A rental firm hires out mobile machines to inspection and survey crews on building sites, farms and plant yards. It needs a four-wheel robot chassis: a remotely driven electric base that carries the hirer's sensors and racks. Operators change weekly. They clip kerbs, overload ramps and hose the machine down. Between hires, one mechanic with hand tools must be able to change a wheel, a bumper or a damaged front corner.

The chassis works outdoors on asphalt, gravel and short grass, in rain and dust. It passes through ordinary yard doors and travels in a van. The firm's racks bolt to a fixed pattern. A case with the hirer's electronics stays inside, dry, for the whole hire. If the power fails, the chassis must stop and stay put on a ramp. An emergency stop must be within reach.

The maker builds small electric vehicles. It has its own assembly and welding shop, and regular suppliers for castings, mouldings, machined and sheet parts, plating, rubber, electronics and harnesses.

| Need | Target or limit |
|---|---|
| Volume | 100 a year |
| Payload, including the case carried inside | 100 kg |
| Rack fixings | two rows of five M6, rows 440 mm apart, pitch 286 mm |
| Supply and drive | 48 V, 800 W |
| Running time | 2 h |
| Speed, laden, level | at least 18 km/h |
| Short ramp, laden: climb, and hold without power | 7 degrees |
| Turning radius at the outermost wheel | at most 2.6 m |
| Length | at most 1,600 mm |
| Width, also while turning | at most 900 mm |
| Loading height, empty | at most 650 mm |
| Clearance under the body between the axles, empty | at least 150 mm |
| Own mass | at most 140 kg |
| Case carried inside | 300 x 240 x 190 mm, 10 kg |
| Protection of electrics | IP54 |

## Design

**What the yard does to it**

1. **Loads.** My mass budget is 115 kg. The pieces are estimated to add up to 122 kg, so I size on 222 kg laden, or 2.18 kN: about 545 N a wheel. For kerbs and potholes I take 3 g, or 1.6 kN on a wheel. On the 7 degree ramp, with 2% rolling resistance, the wheels need (265 + 43) N x 0.19 m = 59 Nm. At 8 degrees it is 66 Nm, which I want as reserve.

**Steering and drive within 800 W**

2. **Steered front wheels, not skid steering.** Skidding four wheels round at a friction of 0.8 takes 2.18 kN x 0.8 x 0.415 m = 720 Nm. Over a 604 mm track that is about 230 Nm on each side, far beyond an 800 W drive geared for 18 km/h. It would also tear up grass. The allowed radius of 2.6 m leaves room for car-type steering.

3. **One motor on a differential axle, not two hub motors.** Hub motors would need two drivers and two holding brakes, and would take every knock in the wheel. A bought 1:10 oil-bath axle with a 2.5 Nm motor gives 68 Nm peak at the wheels, and 23 Nm rated at 278 rpm. With 381 mm tyres that is 20 km/h. The tyres are airless, so a hire does not end with a puncture. The motor's spring-applied 8 Nm brake gives 80 Nm at the axle, against 51 Nm to hold on the ramp.

4. **Rack steering by a servo.** Turning a standing wheel takes about 0.8 x 545 N x 61 mm = 27 Nm (56 mm scrub radius, 72 mm tyre). Both wheels together ask about 11 Nm of the 18 mm radius pinion at full lock, before friction. The servo gives 14 Nm rated and 30 Nm peak. The rack moves 42 mm each way and turns the wheels 27.6 and 24.4 degrees. Two bellows and the servo close the greased case.

**Stacking battery, case and load**

5. **Battery below, case above, electronics behind.** The floor's top lies at 168 mm. The 140 mm battery and its straps end at 314.5 mm, and the compartment runs from 316 to 531.5 mm. The payload rails top out at 560 mm. Laid flat side by side, battery (210 mm wide) and case (240 mm) would not fit between sills 360 mm apart. The battery holds 48 V x 30 Ah = 1,440 Wh, or 720 W for two hours.

6. **Tube frame with longerons under the rack screws.** The top longerons stand 440 mm apart, so each M6 screw clamps rail, spacers, deck and skin straight onto steel. The tube is S355, 25 x 25 x 1.5 mm. Half the payload at 3 g on one screw gives 138 Nm between cross tubes, about 190 MPa at the drilled section. Steel sheet bulkheads and 5 mm suspension plates brace the frame. The skins are 1.5 mm aluminium, to save mass.

**Keeping four wheels on rough ground**

7. **Wishbones in front, a rigid axle behind.** A rigid front axle at 190 mm, rising 45 mm, would sweep through the keels at 168 to 193 mm. The front therefore has milled 6061 wishbones. Pushrods and rockers squeeze one crosswise shock from both ends. At full bump its spring is about 54 mm shorter than free. At no more than 40 N/mm that is 2.2 kN, well under the rod ends' 10 kN. Polyurethane buffers take harder blows into the frame. The floating shock does not resist roll, so a 12 mm anti-roll bar does.

8. **Room over the rear axle.** Three links and a Panhard rod guide the axle, and two shocks carry the body on it. Its breather stands at 336.5 mm and rises 45 mm, so the electronics tray lies at 400 mm.

9. **Stub axles in 42CrMo4.** If one front wheel carries the whole front load in a slide, 0.8 x 1.09 kN x 0.19 m = 166 Nm reaches the 16 mm shank. That is about 410 MPa, before the vertical load relieves it. S235 would yield. What a clipped kerb does to knuckles and wishbones still has to be worked out.

**Water, current and stopping**

10. **A separate electronics bay.** Tray, bulkhead, tail, side panels and deck meet on foam or rubber strips. Each cable that leaves forward or downward has its own gland; the tail lamps' leads pass through grommets. The battery is IP65 and lies outside this bay, in a space vented by slits.

11. **Stopping without software.** The stop button interrupts the coils of the contactor and the motor brake. Front discs are the service brake and rear drums the parking brake, each worked by a 700 N actuator. The only stop button sits mid-tail, 478 mm up: within reach from behind, but 1.4 m from the front. Whether the firm needs a second one there is still to be asked.

12. **Leads that flex.** Each front hose has 230 mm free between gland and caliper. The left drum cable has 190 mm below the tray. Both are loops without a clip, so that steering and suspension do not pull them tight.

**Making a hundred a year**

- Flat and folded parts are laser-cut. Shapes can change without tools, but folds need straight bend lines and relief at the corners.
- Frame tubes are sawn square and welded in a jig. Threads in thin walls are rivet nuts, clinch nuts, pressed-in standoffs or weld studs.
- Wishbones, rocker plates, knuckles and the steering case are milled from plate; 100 to 400 of each a year do not repay a forging die. Hubs, stub axles, rods and spacers are turned.
- Lamp pods and housings are sintered in PA12, which allows their hollow shapes without a mould.
- Wheels, axle, motor, servo, shocks, calipers, actuators and electrical units are bought.

**Putting it together and getting back in**

1. Weld and coat the frame.
2. Fit the rockers with their shock, then each front corner as a bench-built unit.
3. Fit the anti-roll bar, steering gear and rear axle.
4. Fit the service brake, glands and loaded tray; then battery and compartment.
5. Fit nose, tail and sides, then deck, rails and hatch. Bumpers and wheels come last.

A wheel comes off with four bolts, and so does a bumper, the front one once its two lamp leads are released. A front corner comes out once its shaft screws (the rear ones under the hatch), pushrod head, drop link, tie rod and hose are released. The compartment and battery lift out through the deck opening.

**Check against the brief**

| Target | Verdict |
|---|---|
| 100 a year | met: no part needs a dedicated mould or die |
| 100 kg payload | to be tested; by calculation at 3 g the longerons reach 190 of 355 MPa, and a rail 155 of 190 MPa under a rack foot midway between two screws |
| Rack fixings | met: 440 and 286 mm; racks share the rails' M6 screws, which must be longer by the thickness of the rack's foot |
| 48 V, 800 W | met: 48 V battery, 800 W motor |
| 2 h | to be tested; level travel at 18 km/h takes about 220 W at the wheels |
| 18 km/h | 20 km/h by gearing; to be tested laden |
| 7 degree ramp | torque met on a hard ramp: 59 of 68 Nm to climb, 51 of 80 Nm to hold, with grip at both rear wheels; when one of them slips, the other's drum holds by calculation, with about 90 Nm, after a roll of about 2.8 m from rest, at a tyre friction of 0.8, if it was not set yet, so staying put is missed in that case; the drums' hold, climbing on gravel or grass, and motor heating, to be tested |
| Radius 2.6 m | met: 2.1 to 2.3 m, depending on which front wheel sets the path |
| Length 1,600 mm | met: 1,450 mm |
| Width 900 mm | met: 694 mm straight, over the rear wheels' hubs, and about 800 mm at full lock |
| Loading height 650 mm | met: 563 mm over the screw heads |
| Clearance 150 mm | met under the body: 162 mm below the screw heads; the rear axle's lower links hang lower |
| Mass 140 kg | estimated 122 kg, over my own budget; to be weighed |
| Case | met for size: 350 x 271 mm inside, 214 mm to the rim; packing to hold the case still is not included; dryness in rain and under a hose isn't shown, and needs a spray test |
| IP54 | to be tested; hosing down is harsher, and the exposed motor is only IP54, so it must be shielded or bought to a jet-proof rating |

**Weak spots still open.** The rear axle's brackets hang 106 mm above the ground, so a 150 mm stone that clears the belly will hit them; they need a skid plate. Ramps are short-time duty, at over twice the rated torque; the motor's supplier must say for how long. The inner wheel turns about 4 degrees less than true Ackermann at full lock, so tyres scrub there. Full lock at full speed would overturn or slide the chassis, so the controller must limit speed by steering angle, down to 7 km/h at full lock; that function is still to be written. At full lock, 7 km/h gives about 0.24 g sideways, which tips the chassis only if its centre of gravity lies about 1.2 m high. At full axle roll the tyres are estimated to pass the side panels by only 5 mm, to be worked out with the tyres' tolerances. Reaching the case means undoing 14 hatch screws.

**No power, and one rear wheel on wet grass**

The motor brake acts through the differential, so alone it lets the chassis run down the ramp when one rear wheel slips. The drums hold each wheel by itself, but their self-locking actuator needs current to set them. A 5 F capacitor pack on the control board keeps that current ready. The whole 25 mm stroke takes 1.7 s at 3 A, or 58 J; from 11.5 down to 9 V the pack gives 128 J. It sits behind a diode, so that it cannot hold the coils of contactor and motor brake.

The board sets the drums when the 12 V supply fails, when the stop button is pressed, and after two seconds at a standstill. It releases them only when the pack is charged. Once set, they stay set without current.

Each cable gets 350 N, or 18 Nm at its 52 mm lever, and the 13 mm cam presses on each shoe with 1.4 kN. A fifth is lost in the cable, and the shoes' leverage about doubles the rest to 2.2 kN. At a friction of 0.35 and a radius of 59 mm, one drum gives about 90 Nm, against 51 Nm to hold. The tyre that grips then needs a friction of about 0.5.

This does not yet meet the brief. If the power fails before the drums are set, the chassis can roll about 2.8 m from rest: 1.4 m in the 1.7 s that they take, and 1.4 m more until the one tyre that grips, at a friction of 0.8, has stopped it from 1.7 m/s. With less grip it rolls further. Set at full speed, they can lock the rear wheels, and the tail may slide for about 2 m on asphalt. If the control board itself fails, only the motor brake is left. The roll and this failure call for a spring-set brake at each rear wheel; the slide, for gentler setting at speed. Neither is in the model yet. To push a machine without power, the mechanic must also slacken both drum cables at their adjusters, under the hatch.

design.py (build123d, millimetres) builds the pieces and their assembly, and ends with product, the parts list, where each made piece names the folder of its shop programs. Its other words: bodies: what moves as one, the first standing still; joins: how the copies of a body hold; joints: a tree, each at 0 in the pose drawn; stops: copies that meet at the end of a range; loops: pins that close a linkage; couples: gears, screws, belts and cables; rolls: how it runs on the floor; springs: their two ends; cables: drawn only; order: each copy with the way it comes from, and how far; show: about six seconds of the product at work; along: threaded on before the wire is fixed; bends: pressed aside as the other moves; carries: the load of its use; yearly: how many are made in a year; spec: the ratings, loads, sizes and flows of such a product; drives: what moves each axis; tools: tool points with their payload; unit: two parts of one bought reducer or screw; tolerances: datums, sizes and fits that matter, by piece. Part 1 of 5:

FILE: design.py
"""Four-wheel Ackermann robot chassis: 48 V, 800 W, 100 kg payload.

The vehicle's frame of reference: +x to its left, +y to its rear, z up, origin on the floor under the front axle."""

from collections import defaultdict
from contextlib import contextmanager, nullcontext
from math import acos, asin, atan2, cos, degrees, dist, hypot, pi, radians, sin, sqrt, tan

from build123d import *


# ---------------------------------------------------------------- wheels
TYRE_D, TYRE_W, WHEELBASE, TRACK, REAR_TRACK = 381, 72, 830, 582, 604  # the rear tyres clear the body at the axle's full roll
AXLE_Z = TYRE_D / 2
TYRE_SHOULDER_R, TREAD_DEPTH, TREAD_GROOVE, TREAD_RIB, TREAD_WAVE = 180, 3, 3, 9, 3
TYRE_CELLS, CELL_D, CELL_CIRCLE_R = 20, 33, 156
RIM_SEAT_R, RIM_LIP_R, RIM_LIP_W = 127, 135, 5  # 10 inch scooter rim
RIM_FACE_R, RIM_BARREL_R, RIM_RIB_R = 125, 121.5, 114
RIM_WEB_Z, RIM_WEB_T, RIM_WEB_D, SPOKE_T, SPOKE_W, CAST_DRAFT = 2, 12, 128, 16, 8, 1.5
RIM_NAVE_D, RIM_NAVE_BORE, RIM_NAVE_END = 64, 56, 45
SPOKES, SPOKE_ROOT_R, SPOKE_BELLY, SPOKE_TIP_R, SPOKE_RIB_R, SPOKE_CROTCH_R = 3, 45, (78, 33), 122, 80, 104
WHEEL_SPIGOT_D, WHEEL_PCD, WHEEL_BOLT_TURN = 50, 100, 60  # 4 x 100 wheel face
FRONT_SPOKE_TURN, REAR_SPOKE_TURN = 30, -25

# ---------------------------------------------------------------- frame: 25 x 25 x 1.5 tube and sheet
TUBE, TUBE_WALL, TUBE_CORNER, VENT_D, VENT_INSET = 25, 1.5, 3, 4, 45
SKIN_T, WALL_T, PLATE_T, LUG_T = 1.5, 1.5, 5, 6
BELLY_Z, FRAME_TOP = 165, 531.5
FLOOR_TOP = BELLY_Z + SKIN_T + WALL_T
SILL_Z, ARCH_Z, TRAY_Z = FLOOR_TOP + TUBE / 2, 452.5, 400
MID_Z, TOP_Z, UNDER_TOP = TRAY_Z - TUBE / 2, FRAME_TOP - TUBE / 2, FRAME_TOP - TUBE
SILL_X, TOP_X, KEEL_X = 192.5, 220, 35
FRAME_IN, FRAME_OUT = SILL_X - TUBE / 2, SILL_X + TUBE / 2
NOSE_CROSS_Y, FRONT_POST_Y, BATTERY_POST_Y, BAY_POST_Y = -55.5, 307.5, 577.5, 687
PANHARD_CROSS_Y, REAR_CROSS_Y, TAIL_POST_Y = 727.5, 1007.5, 1095.5
FRAME_FRONT, FRAME_REAR = NOSE_CROSS_Y - TUBE / 2, TAIL_POST_Y + TUBE / 2
BULKHEAD_Y = FRONT_POST_Y - TUBE / 2 - WALL_T  # front face of the front bulkhead
BAY_Y = BAY_POST_Y - TUBE / 2 - WALL_T  # front face of the bay bulkhead
PLATE_Y, PLATE_HALF, FRONT_BAY_X, FLOOR_WAIST = 55, 112, 110, 62  # PLATE_Y: inner faces of the suspension plates
STEP_Z, BULKHEAD_TAB = 316, TOP_X - TUBE / 2 - 0.5  # the bulkheads are welded to the longerons all round
CROSS_SCREW_X = (-100, 0, 100)
TAIL_SCREW_X = (-120, 120)
TRAY_SCREW_Y = (760, 1050)
LASHING_Y, LASHING_LOOP, LASHING_W, LASHING_SCREW_Y = (56, 96, 132, 156), 26, 18, (72, 146)  # the bracket's ends and bends
RIVET_NUT = {5: (7, 12), 6: (9, 14)}  # thread: hole, length
RIVET_NUT_SINK = 0.7
CLINCH = {4: (5.4, 7.9, 2), 5: (6.4, 8.7, 2)}  # thread: hole, body, height
CLEAR = {3: 3.4, 4: 4.5, 5: 5.5, 6: 6.6, 8: 9, 10: 11}
PITCH = {3: 0.5, 4: 0.7, 5: 0.8, 6: 1, 8: 1.25, 10: 1.5, 12: 1.75, 14: 2}
LEAD_IN = 0.5  # chamfer at the mouth of each close fit
GLAND_HOLE, GLAND_X, GLAND_Z = 16.2, 158, (425, 455, 485)
BRAKE_BAY_GLAND, BRAKE_FRONT_GLAND = (-219, GLAND_Z[0]), (-GLAND_X, 395)  # x, z of the service brake's lead in both bulkheads
GROMMET_HOLE, GROMMET_Z, LAMP_GROMMET_HOLE = 25, 470, 9

# ---------------------------------------------------------------- body
GASKET_T, GASKET_GAP, GASKET_W = 3, 2, 12  # closed-cell foam between skin, frame, deck and hatch, squeezed by a third
GASKET_SPACER_D = {5: 8, 6: 10}  # by the screw; they limit the squeeze
SIDE_X, SKIN_TOP = TOP_X + TUBE / 2 + GASKET_GAP + SKIN_T, FRAME_TOP + SKIN_T
KNEE_Z, KNEE_Y, TUCK_X, TUCK_Y = 243, (358, 720), 208, (384, 715)
FRONT_ARCH, REAR_ARCH, TAIL_TIP = (226, 476), (727, 398), (1160, 408)  # y, z
TAIL_SLOPE_Z, TIP_BLUNT = 452, 4
SIDE_SCREWS = [(170, 440), (170, 545)]
SLIT_W, SLIT_Z, SLIT_PITCH, SLIT_SLOPE, SLIT_L = 6, 297, 22, -48, (62, 46, 24)  # behind the front wheels, from the lowest up
NOSE_Y, NOSE_HALF, BROW, NOSE_LIP = -70, 130, (-226, 512), (-247, 411)
CHIN_TOP_X, CHIN_FOOT, CHIN_HEEL, CHIN_EAR_X = 127, (138, -204, 315), (170, -171, 315), 222
CHIN_STUD_X, CHIN_LAP = (-90, 0, 90), 32
STAY_HALF, STAY_W, STAY_SCREW = 115, 24, (150, 417)
LAMP_AT, LAMP_YAW, LAMP_TILT = (140, -243, 481), 32, 10
LAMP_FACE = [(0, 0), (-9, -66), (44, -94), (136, -49), (136, 0)]
LAMP_FLOOR = [(38, -12), (36, -25), (60, -28), (126, -26), (126, -12)]
LAMP_BEZEL, LAMP_BORDER, LAMP_DEPTH, LAMP_WALL = 5, 7, 14, 2.5
LED_U, LED_V, LED_SIZE = (47, 83, 119), -19, 9
POD_SECTION, POD_REAR = [(136, 482), (134, 414), (184, 387), (259, 432), (259, 482)], -100
POD_SCREWS, POD_CABLE = [(218, 468), (218, 432)], (185, 455)  # x, z on the cheek
TAIL_WING_X, TAIL_WING_Y, TAIL_FOOT_Z = 208, 960, 295
TAIL_POD_X, TAIL_POD_Y, TAIL_POD_Z = 262, (985, 1040, 1156), 484
TAIL_POD_SCREWS, TAIL_POD_CABLE = [(1032, 497), (1060, 497)], (1080, 501)  # y, z
TAIL_LENS = [(1048, 529), (1066, 491), (1124, 491), (1138, 529)]
TAIL_LED_AT, STOP_TRAVEL = (1095, 510), 5
PANEL_Z, STOP_X, ISOLATOR_X, CHARGE_X, DATA_X, AERIAL_X, SOCKET_NECK = 478, 0, 80, -70, -115, -155, 10
PANEL_SEALS, PANEL_SEAL_T, PANEL_SEAL_GAP = {"Switch seal": (22, 30), "Socket seal": (16, 20), "Aerial seal": (6.4, 10)}, 1, 0.8  # bore, outside
DECK_T, DECK_HALF, DECK_CLIP_Y, DECK_NOTCH_Y = 3, 272, -4, 1084
DECK_Z = SKIN_TOP + GASKET_GAP
DECK_TOP, TAIL_LIP_Y = DECK_Z + DECK_T, DECK_NOTCH_Y - 14
OPENING_HALF, OPENING_Y = 139, (0, 1022)  # compartment and battery come out through it
HATCH_HALF, HATCH_Y, HATCH_T = 154, (-69, DECK_NOTCH_Y - 1), 2
HATCH_Z, BAY_HALF = DECK_TOP + GASKET_GAP, SIDE_X - SKIN_T - GASKET_GAP
HATCH_PANEL_HALF = OPENING_HALF - 0.5  # it backs the foam on the compartment's rim
HATCH_END_SCREW = (0, 1060)
HATCH_SCREWS = [*((side * 146, 90 + 184 * k) for side in (-1, 1) for k in range(6)), HATCH_END_SCREW]
WINDOW = [(93, 42), (124, 92), (124, 114), (60, 155), (60, 870), (120, 905), (114, 945), (83, 968)]
ACCENTS, ACCENT_W = [[(88, 298), (88, 174), (121, 152)], [(88, 731), (88, 853), (121, 873)]], 6
PANEL_SCREWS = [(x, y) for x in (-108, 0, 108) for y in (17, 1005)] + [(x, y) for x in (-88, 88) for y in (328, 517, 706)]
RAIL_TOP, RAIL_IN, RAIL_T, RAIL_REAR = 560, 160, 2, 1105
RAIL_SCREW_Y = [-55 + 286 * k for k in range(5)]
TRIM = (2 * RAIL_IN - 4, 20, 10)  # the bar across the tail, between the rails

# ---------------------------------------------------------------- bumpers
BUMPER_Y, BUMPER_Z, BUMPER_H, BUMPER_T, BUMPER_DEPTH, BUMPER_LIP, BUMPER_END = -252, 217, 94, 3, 62, 5, 18
BUMPER_KNEE, BUMPER_SWEEP = 172, 5  # the wings are bent back by so many degrees
FRONT_BUMPER_HALF, REAR_BUMPER_HALF = 320, 290
REAR_BUMPER_DEPTH = 51
REAR_BUMPER_Y = FRAME_REAR + LUG_T + REAR_BUMPER_DEPTH  # it stands proud of the tail
KEEL_FRONT = BUMPER_Y + BUMPER_DEPTH + LUG_T
MOUNT_HALF, MOUNT_BOLTS = 76, (124, 62)
GRILLE_D, GRILLE_PITCH, GRILLE_COLUMNS, TOW_D, TOW_DROP = 10, (12.5, 20), 17, 22, 30
MARKER_X, MARKER_SIZE, MARKER_SCREWS = 62, (96, 36, 14), 104  # MARKER_X: along the wing
GUARD_HALF, GUARD_GAP, GUARD_T, GUARD_WALL = 168, 110, 28, 5
GUARD_FOOT, GUARD_LINTEL, GUARD_TOP = -55, 40, 80  # above the bumper's middle
GUARD_SCREWS, GUARD_THREAD_L, GUARD_CHAMFER = (278, 60), 15, 2

# ---------------------------------------------------------------- front suspension: x, z of the left side
KINGPIN_X = 235
SCRUB = TRACK / 2 - KINGPIN_X
LOWER_PIVOT, LOWER_BALL, UPPER_PIVOT, UPPER_BALL = (80, 183), (KINGPIN_X, 133), (95, 326), (KINGPIN_X, 283)
BUMP, DROOP, BUFFER_TRAVEL = 45, 15, 10  # at the wheel, from the unladen stance; the buffers take the last of the bump
BUMP_RESERVE, DROOP_RESERVE = 7, 4  # further at the wheel, into the buffers, before the front damper ends
ARM_T, ARM_EYE_R, ARM_LEG, ARM_TIP, ARM_HALF = 22, 12, 22, 31, PLATE_Y - 1.2
ARM_THREAD, ARM_THREAD_L, KNUCKLE_THREAD_L, EYE_HOLE = 14, 24, 22.5, 8.1
JOINT_REACH = {10: 46, 14: 51}  # ball joints, by their shank's thread: from the ball's centre to the shank's end
PIVOT_D, PIVOT_PLAY, PIVOT_THREAD, PIVOT_HOLE, BUSH_D, BUSH_L = 12, 0.05, 8, 8.4, 14, 12  # PIVOT_PLAY: before the chrome
PUSHROD_SEAT, FORK_HALF = 96, 22  # along the lower wishbone, and across it
ROCKER_PIVOT, ROCKER_ARM, ROCKER_PUSH, ROCKER_SPREAD, ROCKER_T = (60, 222), 68, 44, 22, 10
ROCKER_WAIST, ROCKER_RELIEF_D = 32, 50  # the shock's spring seats swing into the waist at droop
BUFFER_R, BUFFER_H, BUFFER_STUD, BUFFER_Y, BUFFER_SEAT, TAB_W = 10, 18, 8, 28, 52, 24
BUMP_TAB_T, DROOP_TAB_T = 10, 6  # one takes a kerb, the other only the hanging wheel
STUD_SEAT, STUD_L, BALL_D = 18, 20, 18  # ball joint: from the ball's centre to its collar's face, thread, ball
KNUCKLE_T, KNUCKLE_HALF, STUB_SHANK_D = 20, 14, 16
ARM_SEAT_Z, ARM_SEAT_T, STEER_ARM_T = -15, 16, 8  # about the wheel's centre
ARM_SCREW_Y, ARM_PIN_Y, ARM_TOE_Y, ARM_PIN = (-37, -55), (-25, -67), -74, (5, 20)  # the pins take the steering torque
CALIPER_TURN, CALIPER_BOLT_R, CALIPER_BOLT_SPREAD = 30, 52, 22
DISC_D, DISC_T, DISC_AT, DISC_PCD, DISC_BORE = 160, 3, 30, 62, 48  # DISC_AT: out from the kingpin
BEARING = {"6001": (12, 28, 8, 17.1), "6203": (17, 40, 12, 24.4)}  # bore, outside, width, inner ring; sealed on both sides
SEAT_PRESS = 0.02  # N6 in aluminium, against a shoulder
HUB_START, HUB_END, HUB_BARREL_D, HUB_FLANGE_D, HUB_FLANGE_T = 29, 74, 74, 119, 12
HUB_RELIEF = 0.4  # the inner bearing stops on the spacer, short of its shoulder, so that the nut loads no ball
HUB_FACE = SCRUB + RIM_WEB_Z
ROD_END = {8: (12, 9, 24, 15.88, 42, 25), 10: (14, 10.5, 28, 19.05, 48, 29)}  # ball width, eye width, eye, ball, reach, thread
ROD_GAP = {8: 27, 10: 30}  # from a ball's centre to the end of its rod
ROD_D = {8: 13, 10: 16}
ROLL_BAR_D, ROLL_BAR_HALF, ROLL_BAR_ARM, ROLL_BAR_BEND, ROLL_BAR_Z = 12, 163, 110, 25, 221  # 23 N/mm at each wheel in roll
ROLL_BUSH, ROLL_BUSH_LIP, ROLL_BUSH_X, SADDLE_T, SADDLE_SCREWS = (20, 32, 18), 2.5, 125, 2, 54  # ROLL_BUSH: one half of it
DROP_LINK_L, FEMALE_END = 62, (22, 36, 16)  # between the balls; eye, reach and thread of the female rod end
WASHER = {8: (8.4, 16, 1.6), 10: (10.5, 20, 2), 12: (13, 24, 2.5)}

# ---------------------------------------------------------------- steering
OUTER_STEER = 22  # as it stands; the rack's whole travel gives 24.4 and 27.6 degrees, and a radius of 2.1 m at the outer front wheel
STEER_ARM_Y = -96
STEER_ARM_X = round(-STEER_ARM_Y * KINGPIN_X / WHEELBASE)  # Ackermann: both arms aim at the middle of the rear axle
TIE_OUTER_Z = AXLE_Z + ARM_SEAT_Z + STEER_ARM_T + STUD_SEAT
RACK_Y, RACK_Z, RACK_D, RACK_BALL_X, RACK_TRAVEL, RACK_TEETH = -88, 250, 20, 108, 42, 23
AXIAL_JOINT_D, AXIAL_JOINT_BACK, AXIAL_JOINT_THREAD_L = 28, 13, 15  # on the rack's ends; BACK: from the ball's centre
MODULE, PINION_TEETH, PINION_W, BACKLASH, PRESSURE_ANGLE = 1.5, 24, 30, 0.15, 20
PINION_R = MODULE * PINION_TEETH / 2
PINION_Y = RACK_Y - RACK_D / 2 + MODULE - PINION_R
PINION_WASHER, PINION_ROOM_D, PINION_FLOOR = (5.3, 20, 1.5), 2 * (PINION_R + MODULE + 2), -18
CASE_HALF, CASE_BOTTOM, CASE_TOP, CASE_THREAD_L, SERVO_REGISTER = 32, -24, 27, 10, 4  # about the rack's axis
CASE_SCREWS, CASE_SCREW_THREAD_L = [(side * 22, z) for side in (-1, 1) for z in (-17, 9)], 13
RACK_BUSH_SEAT, RACK_BUSH_SEAT_L, RACK_BUSH_PRESS, RACK_PLAY = 24, 13, 0.05, 0.08
RACK_L = 2 * (RACK_BALL_X - AXIAL_JOINT_BACK)
RACK_BUSH_L = RACK_L / 2 - RACK_TRAVEL - CASE_HALF  # outside the case; its end stops the rack
BELLOWS_CUFF, BELLOWS_FOLDS, BELLOWS_DEPTH, BELLOWS_WALL, CUFF_T, CUFF_STRETCH = 8, 7, 6, 0.8, 1.5, 0.03
SERVO_FLANGE, SERVO_SPIGOT, SERVO_PCD, SERVO_SHAFT, SERVO_SHAFT_L, KEY, KEY_L = 60, 50, 70, 14, 25, 5, 22  # 60 mm servo flange
KEYWAY_W, KEYWAY_R = KEY + 0.06, SERVO_SHAFT / 2 + 2.3

# ---------------------------------------------------------------- rear axle: y, z about its centre
AXLE_AT = Vector(0, WHEELBASE, AXLE_Z)
AXLE_TUBE_D, AXLE_FLANGE, AXLE_BOLTS, BACK_PLATE_X, DRUM_D = 40, 84, 64, REAR_TRACK / 2 - 55, 128
GEAR_CASE_X, MOTOR_AT, LAY_AT, MOTOR_D, MOTOR_L, MOTOR_PCD = (35, 115), (75, 80), (65, 26), 108, 145, 92
MOTOR_BRAKE_D, MOTOR_BRAKE_L, TERMINAL_TURN = 100, 45, 47
LINK_L, SPACER_L = 257, {"Joint spacer": 10, "Link spacer": 14}  # the longer keeps the trailing links off the axle's flanges
LINK_FRAME_Y, LOWER_LINK_AT, UPPER_LINK_AT = 612, (32, -68), (36, 62)
SHOCK_AT, SHOCK_TOP_Z = (82, -24), 355
PANHARD_Y, PANHARD_X, PANHARD_RISE = -85, -135, 60
LEVER_AT, LEVER_L, LEVER_X, LEVER_SWING = (-18, 38), 52, BACK_PLATE_X - 9, 16
JOINT_STANDOFF, LINK_STANDOFF = (length + ROD_END[10][0] / 2 for length in SPACER_L.values())  # from a lug's face to the ball's centre

# ---------------------------------------------------------------- brakes and electrics
ACTUATOR_L, ACTUATOR_STROKE, ACTUATOR_RISE, ACTUATOR_EYE, LUG_SCREWS, LUG_FOOT, BRACKET_T = 130, 25, 26, 20, 24, 32, 3
CARRIER_Y, CARRIER_WAIST = BULKHEAD_Y - PLATE_T, 50  # CARRIER_Y: its front face
SERVICE_Y, SERVICE_Z, SERVICE_STROKE, MASTER_SCREW_Z = CARRIER_Y - ACTUATOR_RISE, 250, 14, (430, 485)
# Released, the parking actuator stands at its outer limit switch. The shoes bear after PARKING_STROKE; it then pulls on to its 700 N cut-off,
# with the rest of its stroke left for stretch and wear.
PARKING_AT, PARKING_STROKE, ANCHOR_X, ANCHOR_T, PARKING_CABLES = (-135, 790), 15, 58, 4, 30
EQUALISER_WEB, ADJUSTER_OUT = 16, 8
BATTERY, BATTERY_Y, STRAP_W, STRAP_Y, STRAP_SCREW_X = (210, 225, 140), 440, 30, (385, 495), 124
PAD_T, PAD_GAP, PAD_W = 5, 3.5, 40  # the straps draw the battery down into the foam
COMPARTMENT, COMPARTMENT_RIM, COMPARTMENT_SCREW_Z = (268, 350, 220), FRAME_TOP, 495
TRAY_T, TRAY_Y, SEAL_W, SEAL_T, SEAL_PRESS = 3, (702, 1081), 37, 3, 0.5
TRAY_TOP = TRAY_Z + TRAY_T
HATCH_STRIP_T, DECK_STRIP_T, TAIL_STRIP_W, TAIL_STRIP_Z = 10, 5, 18, (TRAY_TOP + 2, TOP_Z)  # foam over the bay's top cross tube, and inside the tail
HATCH_STRIP_LAP = 2  # inward over the compartment's end walls, short of the hatch panel's nuts
UNITS = {  # on the tray: middle, size, screws about the middle
    "Motor driver": ((35, 915), (100, 130, 55), [(x, y) for x in (-40, 40) for y in (-72, 72)]),
    "Converter": ((-120, 965), (70, 50, 30), [(-43, 0), (43, 0)]),
    "Contactor": ((140, 965), (48, 48, 52), [(-32, 0), (32, 0)]),
    "Fuse holder": ((150, 880), (28, 60, 30), [(0, -38), (0, 38)]),
    "Fuse block": ((10, 1027), (60, 40, 28), [(-38, 0), (38, 0)]),
    "Receiver": ((-130, 1050), (44, 28, 14), [(-30, 0), (30, 0)]),
    "Charge diode": ((-68, 1045), (22, 26, 16), [(0, -19), (0, 19)]),
}
BOARD_AT, BOARD, BOARD_T, BOARD_HOLES, STANDOFF_L = (-118, 882), (140, 80), 1.6, (130, 70), 10
CAPACITOR_PACK = (84, 28, 18)  # on the board, between its two rows of plugs; it sets the parking brake when the power fails
BOARD_PLUGS = {"service brake": (-50, -31), "parking brake": (-32, -31), "front lamps": (-13, -31), "service sense": (2, -31), "parking sense": (17, -31),
               "servo": (32, -31), "driver": (48, -31), "supply": (-50, 31), "tail lamps": (-35, 31), "receiver": (-21, 31), "stop": (-5, 31),
               "motor brake": (9, 31), "coil": (26, 31), "data": (48, 31)}
TRAY_GLANDS = {"phases": (-42, 972), "encoder": (-42, 942), "motor brake": (-31, 885), "left drum": (146, 772), "right drum": (146, 808)}
# Slack loops: a point that each one passes, and its way there. Nothing holds them at that point.
HOSE_LOOP = (-30, 52, 105), (0, -1, -4)  # front brake hoses: outward, rearward and up from the knuckle's middle
DRUM_LOOP = (230, 805, 332), (7, -6, -2)  # left parking brake cable
DRAIN_AT = (110, 1050)
JUNCTION_AT, JUNCTION_SCREWS = (-100, 470), 56

X, Y, Z = Vector(1, 0, 0), Vector(0, 1, 0), Vector(0, 0, 1)
ON_BASE = (Align.CENTER, Align.CENTER, Align.MIN)
UNDER_BASE = (Align.CENTER, Align.CENTER, Align.MAX)


# ================================================================ geometry worked out from the sizes
def at(origin, z=Z, x=None):
    """The place with its origin, z axis and x axis as given."""
    return Location(Plane(origin=origin, x_dir=x, z_dir=z))


def polar(r, angle, centre=(0, 0)):
    return centre[0] + r * cos(radians(angle)), centre[1] + r * sin(radians(angle))


def heading(a, b):
    return degrees(atan2(b[1] - a[1], b[0] - a[0]))


def meet(a, ra, b, rb, side):
    """Where the circles about a and b cross, left (1) or right (-1) of the line from a to b."""
    d = dist(a, b)
    return polar(ra, heading(a, b) + side * degrees(acos((ra * ra + d * d - rb * rb) / (2 * ra * d))), a)


def both_sides(half):
    """A symmetric outline from its corners at x > 0."""
    return [*half, *((-x, y) for x, y in reversed(half))]


def corners(width, height):
    return [(i * width / 2, j * height / 2) for i in (-1, 1) for j in (-1, 1)]


def on_plane(a, b, c, x, z):
    """The point at x, z on the plane through a, b and c."""
    a, n = Vector(a), (Vector(b) - Vector(a)).cross(Vector(c) - Vector(a))
    return Vector(x, a.Y - (n.X * (x - a.X) + n.Z * (z - a.Z)) / n.Y, z)


def flip(point, side):
    point = Vector(point)
    return Vector(side * point.X, point.Y, point.Z)


LOWER_L, UPPER_L = dist(LOWER_PIVOT, LOWER_BALL), dist(UPPER_PIVOT, UPPER_BALL)
PUSHROD_L = dist(polar(PUSHROD_SEAT, heading(LOWER_PIVOT, LOWER_BALL), LOWER_PIVOT), polar(ROCKER_ARM, ROCKER_PUSH, ROCKER_PIVOT))


def linkage(lift):
    """With the wheel lifted so far: the slopes of both wishbones, the pushrod's ends and the shock's eye."""
    lower = degrees(asin((LOWER_BALL[1] + lift - LOWER_PIVOT[1]) / LOWER_L))
    top = meet(UPPER_PIVOT, UPPER_L, polar(LOWER_L, lower, LOWER_PIVOT), dist(LOWER_BALL, UPPER_BALL), 1)
    foot = polar(PUSHROD_SEAT, lower, LOWER_PIVOT)
    head = meet(ROCKER_PIVOT, ROCKER_ARM, foot, PUSHROD_L, 1)
    eye = polar(ROCKER_ARM, heading(ROCKER_PIVOT, head) + ROCKER_SPREAD, ROCKER_PIVOT)
    return dict(lower=lower, upper=heading(UPPER_PIVOT, top), foot=foot, head=head, eye=eye)


RIDE, BUFFERED, BUMPED, DROOPED = (linkage(lift) for lift in (0, BUMP - BUFFER_TRAVEL, BUMP, -DROOP))
BUMP_BUFFER = polar(ARM_T / 2 + BUFFER_R, BUFFERED["lower"] + 90, polar(BUFFER_SEAT, BUFFERED["lower"], LOWER_PIVOT))
DROOP_BUFFER = polar(ARM_T / 2 + BUFFER_R, DROOPED["upper"] - 90, polar(BUFFER_SEAT, DROOPED["upper"], UPPER_PIVOT))
SHOCK_L, SHOCK_SHORTEST, SHOCK_LONGEST = (2 * linkage(lift)["eye"][0] for lift in (0, BUMP + BUMP_RESERVE, -DROOP - DROOP_RESERVE))
# length, in, out, bolt, and what is left between cylinder and spring seat when it is right in
FRONT_SHOCK = (SHOCK_L, SHOCK_L - SHOCK_SHORTEST, SHOCK_LONGEST - SHOCK_L, 8, 2)
REAR_SHOCK = (SHOCK_TOP_Z - AXLE_Z - SHOCK_AT[1], BUMP, DROOP, 10, BUFFER_TRAVEL)

DROP_LINK_FOOT = Vector(RIDE["foot"][0], FORK_HALF + WASHER[8][2] + ROD_END[8][0] / 2, RIDE["foot"][1])
DROP_LINK_HEAD = Vector(ROLL_BAR_HALF, DROP_LINK_FOOT.Y, DROP_LINK_FOOT.Z + sqrt(DROP_LINK_L**2 - (DROP_LINK_FOOT.X - ROLL_BAR_HALF) ** 2))
ROLL_BAR_SLOPE = degrees(asin((ROLL_BAR_Z - DROP_LINK_HEAD.Z) / ROLL_BAR_ARM))
ROLL_BAR_TWIST = round(degrees((BUMPED["foot"][1] - DROOPED["foot"][1]) / ROLL_BAR_ARM))  # with one wheel right up and the other right down
ROLL_BAR_Y, ROLL_BAR_SEAT = DROP_LINK_HEAD.Y + polar(ROLL_BAR_ARM, ROLL_BAR_SLOPE)[0], ROLL_BAR_Z - ROLL_BUSH[2]

STEER_ARM_L = hypot(STEER_ARM_X, STEER_ARM_Y)
TIE_PLAN_L = dist((KINGPIN_X + STEER_ARM_X, STEER_ARM_Y), (RACK_BALL_X, RACK_Y))
TIE_L = hypot(TIE_PLAN_L, RACK_Z - TIE_OUTER_Z)
STRAIGHT_ARM = heading((0, 0), (STEER_ARM_X, STEER_ARM_Y))
OUTER_TIE = polar(STEER_ARM_L, STRAIGHT_ARM - OUTER_STEER, (KINGPIN_X, 0))
RACK_SHIFT = RACK_BALL_X - OUTER_TIE[0] + sqrt(TIE_PLAN_L**2 - (OUTER_TIE[1] - RACK_Y) ** 2)
INNER_STEER = heading((KINGPIN_X, 0), meet((KINGPIN_X, 0), STEER_ARM_L, (RACK_BALL_X + RACK_SHIFT, RACK_Y), TIE_PLAN_L, 1)) - STRAIGHT_ARM
PINION_TURN = -degrees(RACK_SHIFT / PINION_R)

NOSE_CORNER, BROW_CORNER, LIP_CORNER = Vector(SIDE_X, NOSE_Y, SKIN_TOP), Vector(NOSE_HALF, *BROW), Vector(NOSE_HALF, *NOSE_LIP)
CHEEK = (NOSE_CORNER, BROW_CORNER, LIP_CORNER)
CHEEK_OUT = (BROW_CORNER - NOSE_CORNER).cross(LIP_CORNER - NOSE_CORNER).normalized()
NOSE_UP = (BROW_CORNER - LIP_CORNER).normalized()
NOSE_IN = NOSE_UP.cross(X)
LAP_FOOT = Vector(0, *NOSE_LIP) + NOSE_IN * SKIN_T - NOSE_UP * 2  # where the chin's lap begins, behind the nose
CHIN_STUDS = [LAP_FOOT + X * x + NOSE_UP * (CHIN_LAP - 14) for x in CHIN_STUD_X]
TAIL_Y = FRAME_REAR + GASKET_GAP + SKIN_T
CHIN_SIDE = (LAP_FOOT + X * CHIN_TOP_X, Vector(CHIN_FOOT), Vector(CHIN_HEEL))
LAMP_OUT = Vector(*polar(cos(radians(LAMP_TILT)), LAMP_YAW - 90), sin(radians(LAMP_TILT)))
LAMP_PLANE = Plane(origin=LAMP_AT, x_dir=(*polar(1, LAMP_YAW), 0), z_dir=LAMP_OUT)


def link_pivot(eye):
    """The frame's end of the link whose other eye lies so on the axle: y, z."""
    return LINK_FRAME_Y, AXLE_Z + eye[1] + sqrt(LINK_L**2 - (WHEELBASE + eye[0] - LINK_FRAME_Y) ** 2)


# ================================================================ features that many pieces share
def drill(points, diameter, along=Z, depth=None):
    """Holes in the part that is being built: through a wall at each point, or blind from it."""
    along = Vector(along).normalized()
    with Locations(*[at(Vector(p) - along * (0 if depth else 12), along) for p in points]):
        Cylinder(diameter / 2, depth or 24, align=ON_BASE, mode=Mode.SUBTRACT)


def tap(points, thread, along, depth):
    """Blind tapped holes: the thread, and the tap drill's hole three pitches deeper."""
    drill(points, thread, along, depth)
    drill(points, round(thread - PITCH[thread], 1), along, depth + 3 * PITCH[thread])


def lead_in(points, diameter, along):
    """Chamfers at the mouths of holes."""
    with Locations(*[at(p, along) for p in points]):
        Cone(diameter / 2 + LEAD_IN, diameter / 2 - LEAD_IN, 2 * LEAD_IN, align=ON_BASE, mode=Mode.SUBTRACT)


def outline(points, radius=0, mode=Mode.ADD):
    """A polygon in the sketch that is being drawn, its corners rounded."""
    face = Face(Wire.make_polygon(points))
    face = face if face.normal_at().Z > 0 else Face(Wire.make_polygon(points[::-1]))
    add(face.fillet_2d(radius, face.vertices()) if radius else face, mode=mode)


def holes(points, diameter):
    with Locations(*points):
        Circle(diameter / 2, mode=Mode.SUBTRACT)


def slot(points, width, mode=Mode.SUBTRACT):
    """A round-ended slot along straight lines."""
    for a, b in zip(points, points[1:]):
        with Locations(((a[0] + b[0]) / 2, (a[1] + b[1]) / 2)):
            SlotCenterToCenter(dist(a, b), width, rotation=heading(a, b), mode=mode)


def web(circles):
    """Circles (centre, radius) and the tangents round them; the centres run anticlockwise."""
    rim = []
    for (a, ra), (b, rb) in zip(circles, circles[1:] + circles[:1]):
        out = heading(a, b) - degrees(acos((ra - rb) / dist(a, b)))
        rim.append((polar(ra, out, a), polar(rb, out, b), out))
    edges = []
    for (start, end, out), (following, _, next_out), (centre, r) in zip(rim, rim[1:] + rim[:1], circles[1:] + circles[:1]):
        edges += [Edge.make_line(start, end), Edge.make_three_point_arc(end, polar(r, out + (next_out - out) % 360 / 2, centre), following)]
    add(Face(Wire(edges)))


def turn(profile, mode=Mode.ADD):
    """A body of revolution about z, from its (radius, z) corners."""
    revolve(Face(Wire.make_polygon([(r, 0, z) for r, z in profile])), Axis.Z, mode=mode)


def bend_radius(t):
    return t if t <= 3 else 1.5 * t


def fold(t, metal, *facets):
    """Adds a folded sheet. Facets are outlines on one face of it, and the metal lies toward `metal` from the first.

    Each further facet begins with its bend: two corners on an edge of an earlier one. Facets that meet otherwise leave a weld seam.
    """
    facets = [[Vector(p) for p in facet] for facet in facets]
    whole = [Face(Wire.make_polygon(facet)) for facet in facets]
    faces, r = list(whole), bend_radius(t)
    normals = [whole[0].normal_at() * (1 if whole[0].normal_at().dot(Vector(metal)) < 0 else -1)]

    def inward(k, a, b):
        way = whole[k].normal_at().cross((b - a).normalized())
        return way if whole[k].is_inside((a + b) / 2 + way * 0.2) else -way

    def on_line(points, a, e):
        return [(p - a).dot(e) for p in points if (p - a).cross(e).length < 0.01]

    def trim(k, a, b, depth):
        e, way = (b - a).normalized(), inward(k, a, b)
        spans = [on_line(pair, a, e) for pair in zip(facets[k], facets[k][1:] + facets[k][:1])]
        span = next(sorted(s) for s in spans if len(s) == 2 and min(s) < (b - a).length / 2 < max(s))
        start, end = a + e * (span[0] - 4 * depth), a + e * (span[1] + 4 * depth)
        faces[k] = max(faces[k].cut(Face(Wire.make_polygon([start - way, end - way, end + way * depth, start + way * depth]))).faces(), key=lambda f: f.area)

    bends = []
    for k, (a, b, *_) in enumerate(facets[1:], 1):
        parent = next(j for j in range(k) if whole[j].distance_to((a + b) / 2) < 0.01)
        out, on = -inward(parent, a, b), inward(k, a, b)
        axis, angle = out.cross(on).normalized(), out.get_angle(on)
        outside = on.dot(normals[parent]) < 0
        setback = (r + t * outside) * tan(radians(angle / 2))
        normals.append(normals[parent].rotate(Axis((0, 0, 0), axis), angle))
        trim(parent, a, b, setback)
        trim(k, a, b, setback)
        bends.append((parent, k, a, b, out, on, axis, angle, setback, outside))
    for k, facet in enumerate(facets):
        for j in range(k):
            shared = [p for p in facet if any((p - q).length < 0.01 for q in facets[j])]
            if len(shared) == 2 and not any(bend[:2] == (j, k) for bend in bends):
                for i in (j, k):
                    trim(i, *shared, t * tan(radians(normals[j].get_angle(normals[k]) / 2)) + 0.2)
    solids = [Solid.extrude(face, -n * t) for face, n in zip(faces, normals)]
    for parent, k, a, b, out, on, axis, angle, setback, outside in bends:
        e, n = (b - a).normalized(), normals[parent]
        spans = [on_line([Vector(v) for v in faces[i].vertices()], root, e) for i, root in ((parent, a - out * setback), (k, a + on * setback))]
        relief = [t * any((p - q).length < 0.01 for other in bends if other[1] != k for q in other[2:4]) for p in (a, b)]
        start, end = (a - out * setback + e * s for s in (max(map(min, spans)) + relief[0], min(map(max, spans)) - relief[1]))
        centre = start - n * (r + t) if outside else start + n * r
        solids.append(Solid.revolve(Face(Wire.make_polygon([start, end, end - n * t, start - n * t])), angle, Axis(centre, axis)))
    add(solids[0].fuse(*solids[1:]))


def mirrored(part):
    """The right-hand piece of a left-hand one."""
    with BuildPart() as other:
        add(part)
        mirror(about=Plane.YZ, mode=Mode.REPLACE)
    return other.part


# ================================================================ frame
def frame_tube(length, nuts=(), thread=5):
    """A square tube along x, about its middle, with a vent and with countersunk holes on top for rivet nuts."""
    with BuildPart() as tube:
        with BuildSketch(Plane.YZ):
            RectangleRounded(TUBE, TUBE, TUBE_CORNER)
            RectangleRounded(TUBE - 2 * TUBE_WALL, TUBE - 2 * TUBE_WALL, TUBE_CORNER - TUBE_WALL, mode=Mode.SUBTRACT)
        extrude(amount=length / 2, both=True)
        drill([(VENT_INSET - length / 2, TUBE / 2, 0)], VENT_D, -Y, TUBE / 2)
        if nuts:
            with Locations(*[(x, 0, TUBE / 2) for x in nuts]):
                CounterSinkHole(RIVET_NUT[thread][0] / 2, RIVET_NUT[thread][0] / 2 + RIVET_NUT_SINK, TUBE / 2, 90)
    return tube.part


SILL_SPAN = (FRONT_POST_Y - TUBE / 2, BATTERY_POST_Y + TUBE / 2)
KEEL_SPAN = (KEEL_FRONT, FRONT_POST_Y - TUBE / 2)
MID_SPAN = (FRONT_POST_Y + TUBE / 2, FRAME_REAR)
ARCH_SPAN = (-PLATE_Y, BULKHEAD_Y)
TOP_SPAN = (FRAME_FRONT, FRAME_REAR)
FRONT_POST_SPAN, BATTERY_POST_SPAN = (FLOOR_TOP + TUBE, UNDER_TOP), (FLOOR_TOP + TUBE, TRAY_Z - TUBE)
BAY_POST_SPAN, HANGER_SPAN = (TRAY_Z, UNDER_TOP), (FLOOR_TOP, TRAY_Z - TUBE)


def spanning_tube(span, nuts=(), thread=5):
    return frame_tube(span[1] - span[0], [s - sum(span) / 2 for s in nuts], thread)


def make_sill():
    return spanning_tube(SILL_SPAN)


def make_keel():
    return spanning_tube(KEEL_SPAN)


def make_mid_longeron():
    return spanning_tube(MID_SPAN, TRAY_SCREW_Y)


def make_top_longeron():
    return spanning_tube(TOP_SPAN, RAIL_SCREW_Y, 6)


def make_arch_tube():
    return spanning_tube(ARCH_SPAN, LASHING_SCREW_Y, 6)


def make_front_post():
    return spanning_tube(FRONT_POST_SPAN)


def make_battery_post():
    return spanning_tube(BATTERY_POST_SPAN)


def make_bay_post():
    return spanning_tube(BAY_POST_SPAN)


def make_bumper_hanger():
    return spanning_tube(HANGER_SPAN)


def make_cross_tube():
    return frame_tube(2 * FRAME_IN)


def make_tail_cross_tube():
    return frame_tube(2 * FRAME_IN, TAIL_SCREW_X)


def make_top_cross_tube():
    return frame_tube(2 * TOP_X - TUBE)


def make_drilled_cross_tube():
    return frame_tube(2 * TOP_X - TUBE, CROSS_SCREW_X)


def make_floor():
    waist = PLATE_Y + PLATE_T + 2
    with BuildPart() as floor:
        with BuildSketch():
            outline(both_sides([(FRONT_BAY_X, KEEL_FRONT), (FRONT_BAY_X, -waist - 40), (FLOOR_WAIST, -waist), (FLOOR_WAIST, waist), (FRONT_BAY_X, waist),
                                (FRONT_BAY_X, SILL_SPAN[0]), (FRAME_OUT, SILL_SPAN[0]), (FRAME_OUT, SILL_SPAN[1])]), 2)
            holes(both_sides(SIDE_SCREWS + [(STRAP_SCREW_X, y) for y in STRAP_Y]), CLINCH[5][0])
            holes([(0, -120), (0, 180), *both_sides([(78, 180), (160, 335)])], 8)  # drains
        extrude(amount=WALL_T)
    return floor.part


def suspension_plate(upper_half):
    """The sketch of a plate that carries the wishbones and rockers, notched for the keels. Both are welded with the six pivot shafts bolted between them."""
    keel = [(KEEL_X - TUBE / 2 - 0.2, FLOOR_TOP), (KEEL_X - TUBE / 2 - 0.2, FLOOR_TOP + TUBE + 0.2), (KEEL_X + TUBE / 2 + 0.2, FLOOR_TOP + TUBE + 0.2), (KEEL_X + TUBE / 2 + 0.2, FLOOR_TOP)]
    outline(both_sides(keel + [(PLATE_HALF - 12, FLOOR_TOP), (PLATE_HALF, FLOOR_TOP + 12)] + upper_half))
    holes(both_sides([LOWER_PIVOT, UPPER_PIVOT, ROCKER_PIVOT]), PIVOT_HOLE)


def make_front_plate():
    with BuildPart() as plate:
        with BuildSketch():
            suspension_plate([(PLATE_HALF, 370), (FRAME_OUT + 4, ARCH_Z - TUBE), (FRAME_OUT + 4, UNDER_TOP)])
            holes([(x, RACK_Z + z) for x, z in CASE_SCREWS], CLEAR[6])
            with Locations(*both_sides([(60, 274)])):
                RectangleRounded(36, 56, 10, mode=Mode.SUBTRACT)
            for s in (-1, 1):  # the bolts of the pushrods' heads go in through these notches
                slot([(s * x, RIDE["head"][1]) for x in (RIDE["head"][0], PLATE_HALF + 10)], 16)
            holes(both_sides([(GLAND_X, GROMMET_Z)]), GROMMET_HOLE)
            holes(both_sides([STAY_SCREW]), 7)
            holes([(JUNCTION_AT[0], JUNCTION_AT[1] + s * JUNCTION_SCREWS / 2) for s in (-1, 1)], 4)
            outline([(-68, 325), (68, 325), (90, 375), (130, 425), (130, 488), (-68, 488)], 14, Mode.SUBTRACT)
        extrude(amount=PLATE_T)
    return plate.part

def make_rear_plate():
    ear = BUMP_BUFFER[0] + TAB_W / 2 + 6
    with BuildPart() as plate:
        with BuildSketch():
            suspension_plate([(ear, BUMP_BUFFER[1]), (ear, DROOP_BUFFER[1]), (PLATE_HALF, UPPER_PIVOT[1] + 20), (PLATE_HALF, UNDER_TOP)])
            outline(both_sides([(40, 210), (40, 238), (84, 250), (84, 268)]), 6, Mode.SUBTRACT)  # the driver reaches the steering case's screws through it
            outline(both_sides([(62, 284), (68, 325), (88, 365), (88, 488)]), 10, Mode.SUBTRACT)
        extrude(amount=PLATE_T)
    return plate.part


def buffer_tab(width, thickness):
    with BuildPart() as tab:
        with BuildSketch():
            outline(both_sides([(width / 2, -BUFFER_R - 0.5), (width / 2, PLATE_Y - BUFFER_Y)]), 1.5)
            holes([(0, 0)], 6)
        extrude(amount=thickness)
    return tab.part


def make_bump_tab():
    return buffer_tab(TAB_W, BUMP_TAB_T)


def make_droop_tab():
    return buffer_tab(2 * BUFFER_R, DROOP_TAB_T)  # the rocker's nut passes beside it


WHEEL_WALL_GROMMET, HOSE_GLAND = (215, 300), (150, 300)  # y, z; only the right wall takes a grommet, for the service brake's leads
ROLL_CARRIER_HALF, ROLL_BAR_WAY_IN = SADDLE_SCREWS / 2 + 9, Vector(0, 66, 12)  # the bar passes the walls so far off its place


def make_wheel_wall():
    with BuildPart() as wall:
        with BuildSketch():
            outline([(PLATE_Y + PLATE_T, FLOOR_TOP), (BULKHEAD_Y, FLOOR_TOP), (BULKHEAD_Y, UNDER_TOP), (PLATE_Y + PLATE_T, UNDER_TOP)])
            holes([WHEEL_WALL_GROMMET], GROMMET_HOLE)
            holes([HOSE_GLAND], GLAND_HOLE)
            front, rear = DROP_LINK_HEAD.Y + ROLL_BAR_WAY_IN.Y, ROLL_BAR_Y + ROLL_BAR_WAY_IN.Y + ROLL_BAR_D
            low, high = ROLL_BAR_SEAT - PLATE_T, ROLL_BAR_Z + ROLL_BAR_WAY_IN.Z + ROLL_BAR_D
            outline([(front, low), (rear, low), (rear, high), (front, high)], 3, Mode.SUBTRACT)
        extrude(amount=WALL_T)
    return wall.part


def make_roll_bar_carrier():
    end, waist = ROLL_BUSH_X + ROLL_BUSH[0] / 2 + ROLL_BUSH_LIP, 16
    with BuildPart() as carrier:
        with BuildSketch():
            half = [(FRONT_BAY_X - 50, waist), (FRONT_BAY_X - 8, ROLL_CARRIER_HALF), (end, ROLL_CARRIER_HALF)]
            outline(both_sides([(x, -y) for x, y in half] + half[::-1]), 3)
            holes(corners(2 * ROLL_BUSH_X, SADDLE_SCREWS), CLEAR[6])
        extrude(amount=PLATE_T)
    return carrier.part


SERVICE_LUG_SCREWS = [(s * (ACTUATOR_EYE / 2 + LUG_FOOT - 9), BULKHEAD_Y, SERVICE_Z + k * LUG_SCREWS / 2) for s in (-1, 1) for k in (-1, 1)]
MASTER_SCREWS = [(s * 24, BULKHEAD_Y, z) for s in (-1, 1) for z in MASTER_SCREW_Z]
FRONT_GLANDS = [(GLAND_X, GLAND_Z[2]), *((-GLAND_X, z) for z in GLAND_Z), BRAKE_FRONT_GLAND]
BAY_GLANDS = both_sides([(GLAND_X, z) for z in GLAND_Z])  # a gland seals on one cable only


def make_front_bulkhead():
    x, y, top = SIDE_X - SKIN_T - 1, BULKHEAD_Y, UNDER_TOP
    web_corners = both_sides([(FRAME_OUT, FLOOR_TOP + TUBE), (x, KNEE_Z), (x, top), (BULKHEAD_TAB, top), (BULKHEAD_TAB, TOP_Z)])
    with BuildPart() as bulkhead:
        fold(WALL_T, Y, [(u, y, z) for u, z in web_corners], *[[(s * x, y, KNEE_Z), (s * x, y, top), (s * x, y + 25, top), (s * x, y + 75, KNEE_Z + 100), (s * x, y + 75, KNEE_Z)] for s in (-1, 1)])
        with BuildSketch(Plane.YZ):  # the battery bay breathes through the slits in the wheel arches
            for k, length in enumerate(SLIT_L):
                start = (y + 13, SLIT_Z + k * SLIT_PITCH)
                slot([start, polar(length, SLIT_SLOPE, start)], SLIT_W, Mode.ADD)
        extrude(amount=SIDE_X, both=True, mode=Mode.SUBTRACT)
        drill([(u, y, z) for u, z in FRONT_GLANDS], GLAND_HOLE, Y)
        drill(SERVICE_LUG_SCREWS + MASTER_SCREWS, CLINCH[5][0], Y)
    return bulkhead.part


def make_battery_bulkhead():
    x, y = FRAME_IN, BATTERY_POST_Y - TUBE / 2 + 5
    with BuildPart() as bulkhead:
        fold(WALL_T, Y, [(-x, y, FLOOR_TOP + TUBE), (x, y, FLOOR_TOP + TUBE), (x, y, STEP_Z), (-x, y, STEP_Z)],
             [(x, y, STEP_Z), (-x, y, STEP_Z), (-x, BAY_Y + 8, STEP_Z), (x, BAY_Y + 8, STEP_Z)])
    return bulkhead.part


def make_bay_bulkhead():
    with BuildPart() as bulkhead:
        with BuildSketch():
            outline(both_sides([(FRAME_IN - 0.5, STEP_Z), (FRAME_IN - 0.5, TRAY_Z), (BAY_HALF, TRAY_Z), (BAY_HALF, UNDER_TOP), (BULKHEAD_TAB, UNDER_TOP), (BULKHEAD_TAB, TOP_Z)]))
            holes([*BAY_GLANDS, BRAKE_BAY_GLAND], GLAND_HOLE)
            holes([(x, COMPARTMENT_SCREW_Z) for x in CROSS_SCREW_X], CLINCH[5][0])
        extrude(amount=WALL_T)
    return bulkhead.part


def make_link_plate():
    low, high, root = link_pivot(LOWER_LINK_AT), link_pivot(UPPER_LINK_AT), SILL_SPAN[1]
    with BuildPart() as plate:
        with BuildSketch():
            outline([(root, low[1] - 16), (low[0] + 17, low[1] - 16), (high[0] + 17, high[1] + 16), (root, high[1] + 16)], 2)
            holes([low, high], 10.2)
        extrude(amount=LUG_T)
    return plate.part


def make_shock_lug():
    rise = TRAY_Z - TUBE - SHOCK_TOP_Z
    with BuildPart() as lug:
        with BuildSketch():
            outline(both_sides([(13, -16), (34, rise - 4), (34, rise)]), 1.5)
            holes([(0, 0)], 10.2)
        extrude(amount=LUG_T)
    return lug.part


def make_panhard_plate():
    rise = TRAY_Z - TUBE - AXLE_Z - PANHARD_RISE
    with BuildPart() as plate:
        with BuildSketch():
            outline([(-16, -16), (17, -16), (17, rise), (-85, rise)], 2)
            holes([(0, 0)], 10.2)
        extrude(amount=LUG_T)
    return plate.part


def mount_plate(hole):
    with BuildPart() as plate:
        with BuildSketch():
            RectangleRounded(2 * MOUNT_HALF, BUMPER_H, 2)
            holes(corners(*MOUNT_BOLTS), hole)
            with Locations((0, 12)):
                RectangleRounded(MOUNT_BOLTS[0] - 30, 44, 10, mode=Mode.SUBTRACT)
        extrude(amount=LUG_T)
    return plate.part


def make_mount_plate():
    return mount_plate(CLEAR[8])


def strips(width, *bends):
    """The facets of a strip, its width along y, that is folded through these x, z corners."""
    return [[(a[0], -width / 2, a[1]), (a[0], width / 2, a[1]), (b[0], width / 2, b[1]), (b[0], -width / 2, b[1])] for a, b in bends]


def make_lashing_bracket():
    """For lashing down, not for lifting: x along the vehicle, z out from the arch tube."""
    (front, first, second, rear), t, top = LASHING_Y, BRACKET_T, LASHING_LOOP
    with BuildPart() as bracket:
        fold(t, -Z, *strips(LASHING_W, ((first, top), (second, top)), *[((x, top), (x, t)) for x in (first, second)], ((first, t), (front, t)), ((second, t), (rear, t))))
        drill([(x, 0, 0) for x in LASHING_SCREW_Y], CLEAR[6])
    return bracket.part


# ================================================================ bumpers: x along, y up, z outward from the face
def make_bumper_back_plate():
    return mount_plate(8)


def wing(side):
    """The face of a bumper's wing, about the middle of its bend."""
    return Plane(origin=(side * BUMPER_KNEE, 0, 0), x_dir=X.rotate(Axis.Y, side * BUMPER_SWEEP), z_dir=Z.rotate(Axis.Y, side * BUMPER_SWEEP))


def swept(x):
    return (BUMPER_KNEE - x) * tan(radians(BUMPER_SWEEP))


def bumper_face(half, front):
    reach = half - BUMPER_KNEE
    grille = [(i * GRILLE_PITCH[0], (j + i % 2 / 2 - 1.5) * GRILLE_PITCH[1]) for i in range(-(GRILLE_COLUMNS // 2), GRILLE_COLUMNS // 2 + 1) for j in range(4 - i % 2)]
    with BuildPart() as face:
        fold(BUMPER_T, -Z, *strips(BUMPER_H, ((-BUMPER_KNEE, 0), (BUMPER_KNEE, 0)), *[((s * BUMPER_KNEE, 0), (s * half, swept(half))) for s in (-1, 1)],
                                   *[((s * half, swept(half)), (s * half, swept(half) - BUMPER_END)) for s in (-1, 1)]))
        with BuildSketch():
            with Locations(*[p for p in grille if dist(p, (0, -TOW_DROP)) > TOW_D / 2 + GRILLE_D / 2 + BUMPER_T]):
                Circle(GRILLE_D / 2)
            with Locations((0, -TOW_DROP)):
                Circle(TOW_D / 2)
            if front:
                with Locations(*corners(*GUARD_SCREWS)):
                    Circle(CLEAR[6] / 2)
        extrude(amount=-BUMPER_T, mode=Mode.SUBTRACT)
        for s in (-1, 1):
            with BuildSketch(wing(s)):
                slot([(s * (reach - 44), 30), (s * (reach - 22), 20), (s * (reach - 22), -22), (s * (reach - 40), -32)], 4, Mode.ADD)
                if front:
                    with Locations((s * MARKER_X, 0)):
                        Circle(5)
                        with GridLocations(MARKER_SCREWS, 0, 2, 1):
                            Circle(CLINCH[4][0] / 2)
            extrude(amount=-BUMPER_T, mode=Mode.SUBTRACT)
    return face.part


def make_front_bumper_face():
    return bumper_face(FRONT_BUMPER_HALF, True)


def make_rear_bumper_face():
    return bumper_face(REAR_BUMPER_HALF, False)


def bumper_flange(half, depth, front):
    """Top and bottom plate: swept back toward the middle, with a lip that leaves room for the guard."""
    notch = [(GUARD_HALF + 2, 0)] if front else []
    with BuildPart() as flange:
        with BuildSketch():
            outline(both_sides(notch + [(GUARD_HALF + 2, BUMPER_LIP), (half, swept(half) + BUMPER_LIP), (half, swept(half) - BUMPER_END), (160, -42), (MOUNT_HALF + 24, -depth)]), 1.5)
            for s in (-1, 1):
                outline([(s * 130, -18), (s * 210, -22), (s * 210, -28), (s * 130, -39)], 2, Mode.SUBTRACT)
        extrude(amount=BUMPER_T)
    return flange.part


def make_front_bumper_flange():
    return bumper_flange(FRONT_BUMPER_HALF, BUMPER_DEPTH, True)


def make_rear_bumper_flange():
    return bumper_flange(REAR_BUMPER_HALF, REAR_BUMPER_DEPTH, False)


def make_guard():
    with BuildPart() as guard:
        with BuildSketch() as arch:
            outline(both_sides([(GUARD_GAP, GUARD_LINTEL), (GUARD_GAP, GUARD_FOOT), (GUARD_HALF, GUARD_FOOT), (GUARD_HALF, GUARD_TOP)]))
            fillet(arch.vertices().group_by(Axis.Y)[-1], 36)
            fillet(arch.vertices().filter_by(lambda v: v.Y < GUARD_LINTEL + 1), 14)
        extrude(amount=GUARD_T)
        with BuildSketch():  # hollow behind, but for the screws' bosses
            with Locations((0, (GUARD_LINTEL + GUARD_TOP) / 2)):
                RectangleRounded(2 * GUARD_GAP, GUARD_TOP - GUARD_LINTEL - 2 * GUARD_WALL, 7)
            with GridLocations(GUARD_SCREWS[0], 0, 2, 1):
                RectangleRounded(GUARD_HALF - GUARD_GAP - 2 * GUARD_WALL, GUARD_SCREWS[1] - 18, 7)
        extrude(amount=GUARD_T - GUARD_WALL, mode=Mode.SUBTRACT)
        chamfer(guard.faces().sort_by(Axis.Z)[-1].edges(), GUARD_CHAMFER)
        tap(corners(*GUARD_SCREWS), 6, Z, GUARD_THREAD_L)
    return guard.part


# ================================================================ body: in the vehicle's own coordinates
def make_left_side():
    x, rear = SIDE_X, TAIL_Y
    tip = [(x, *TAIL_TIP), (x, TAIL_TIP[0], REAR_ARCH[1] + TIP_BLUNT), (x, TAIL_TIP[0] - TIP_BLUNT, REAR_ARCH[1])]
    front = [on_plane(*CHEEK, x, z) + Y * 1.3 for z in (FRONT_ARCH[1], SKIN_TOP)]
    knee, tuck = [(x, y, KNEE_Z) for y in KNEE_Y], [(TUCK_X, y, BELLY_Z) for y in TUCK_Y]
    lip, foot = TOP_X - TUBE / 2, SIDE_SCREWS[0][0] - 10
    with BuildPart() as side:
        fold(SKIN_T, -X, [*front, (x, rear, SKIN_TOP), (x, rear, TAIL_SLOPE_Z), *tip, (x, *REAR_ARCH), *knee[::-1], (x, *FRONT_ARCH)],
             [front[1], (x, rear, SKIN_TOP), (lip, rear, SKIN_TOP), (lip, front[1].Y, SKIN_TOP)],
             [*knee, *tuck[::-1]],
             [tuck[0], (TUCK_X, SILL_SPAN[1], BELLY_Z), (foot, SILL_SPAN[1], BELLY_Z), (foot, TUCK_Y[0], BELLY_Z)])
        drill([(TOP_X, y, SKIN_TOP) for y in RAIL_SCREW_Y], 7)
        drill([(*p, BELLY_Z) for p in SIDE_SCREWS], 6)
        drill([(x, *p) for p in TAIL_POD_SCREWS], CLEAR[4], X)
        drill([(x, *TAIL_POD_CABLE)], LAMP_GROMMET_HOLE, X)
    return side.part


def make_right_side():
    return mirrored(make_left_side())


def make_side_gasket():
    """Stuck inside a side panel, where bay bulkhead, tray, tail and longeron meet it."""
    front, low, high = BAY_Y + (WALL_T - GASKET_W) / 2, REAR_ARCH[1], FRAME_TOP - TUBE_CORNER
    with BuildPart() as gasket:
        with BuildSketch():
            outline([(front, low), (TAIL_Y, low), (TAIL_Y, high), (front, high)])
            outline(inset([(front, low), (TAIL_Y, low), (TAIL_Y, high), (front, high)], GASKET_W), mode=Mode.SUBTRACT)
        extrude(amount=GASKET_T / 2, both=True)
    return gasket.part


def make_nose():
    """Hood, front and two cheeks in one blank; the cheeks are welded to the front."""
    lip = FRAME_OUT

    def pair(point):
        return [flip(point, -1), Vector(point)]

    cheek = [*CHEEK, on_plane(*CHEEK, SIDE_X - 12, NOSE_LIP[1]), on_plane(*CHEEK, SIDE_X, 440)]
    with BuildPart() as nose:
        fold(SKIN_T, -Z, pair(NOSE_CORNER) + pair(BROW_CORNER)[::-1],
             pair((lip, NOSE_Y, SKIN_TOP)) + pair((lip, NOSE_CROSS_Y + TUBE / 2, SKIN_TOP))[::-1],
             pair(BROW_CORNER) + pair(LIP_CORNER)[::-1],
             *[[flip(p, s) for p in cheek] for s in (-1, 1)])
        drill([(x, NOSE_CROSS_Y, SKIN_TOP) for x in CROSS_SCREW_X], 6)
        for s in (-1, 1):
            drill([flip(on_plane(*CHEEK, *p), s) for p in POD_SCREWS], CLEAR[4], flip(CHEEK_OUT, s))
            drill([flip(on_plane(*CHEEK, *POD_CABLE), s)], LAMP_GROMMET_HOLE, flip(CHEEK_OUT, s))
    return nose.part


def make_chin():
    top, foot, heel = CHIN_SIDE
    lap = LAP_FOOT + X * (CHIN_TOP_X - 10)
    side = [top, foot, heel, on_plane(*CHIN_SIDE, CHIN_EAR_X, top.Z - 1)]
    with BuildPart() as chin:
        fold(SKIN_T, Y, [top, foot, flip(foot, -1), flip(top, -1)],
             [lap, flip(lap, -1), flip(lap, -1) + NOSE_UP * CHIN_LAP, lap + NOSE_UP * CHIN_LAP],
             *[[flip(p, s) for p in side] for s in (-1, 1)])
        drill(CHIN_STUDS, 7, NOSE_IN)
    return chin.part
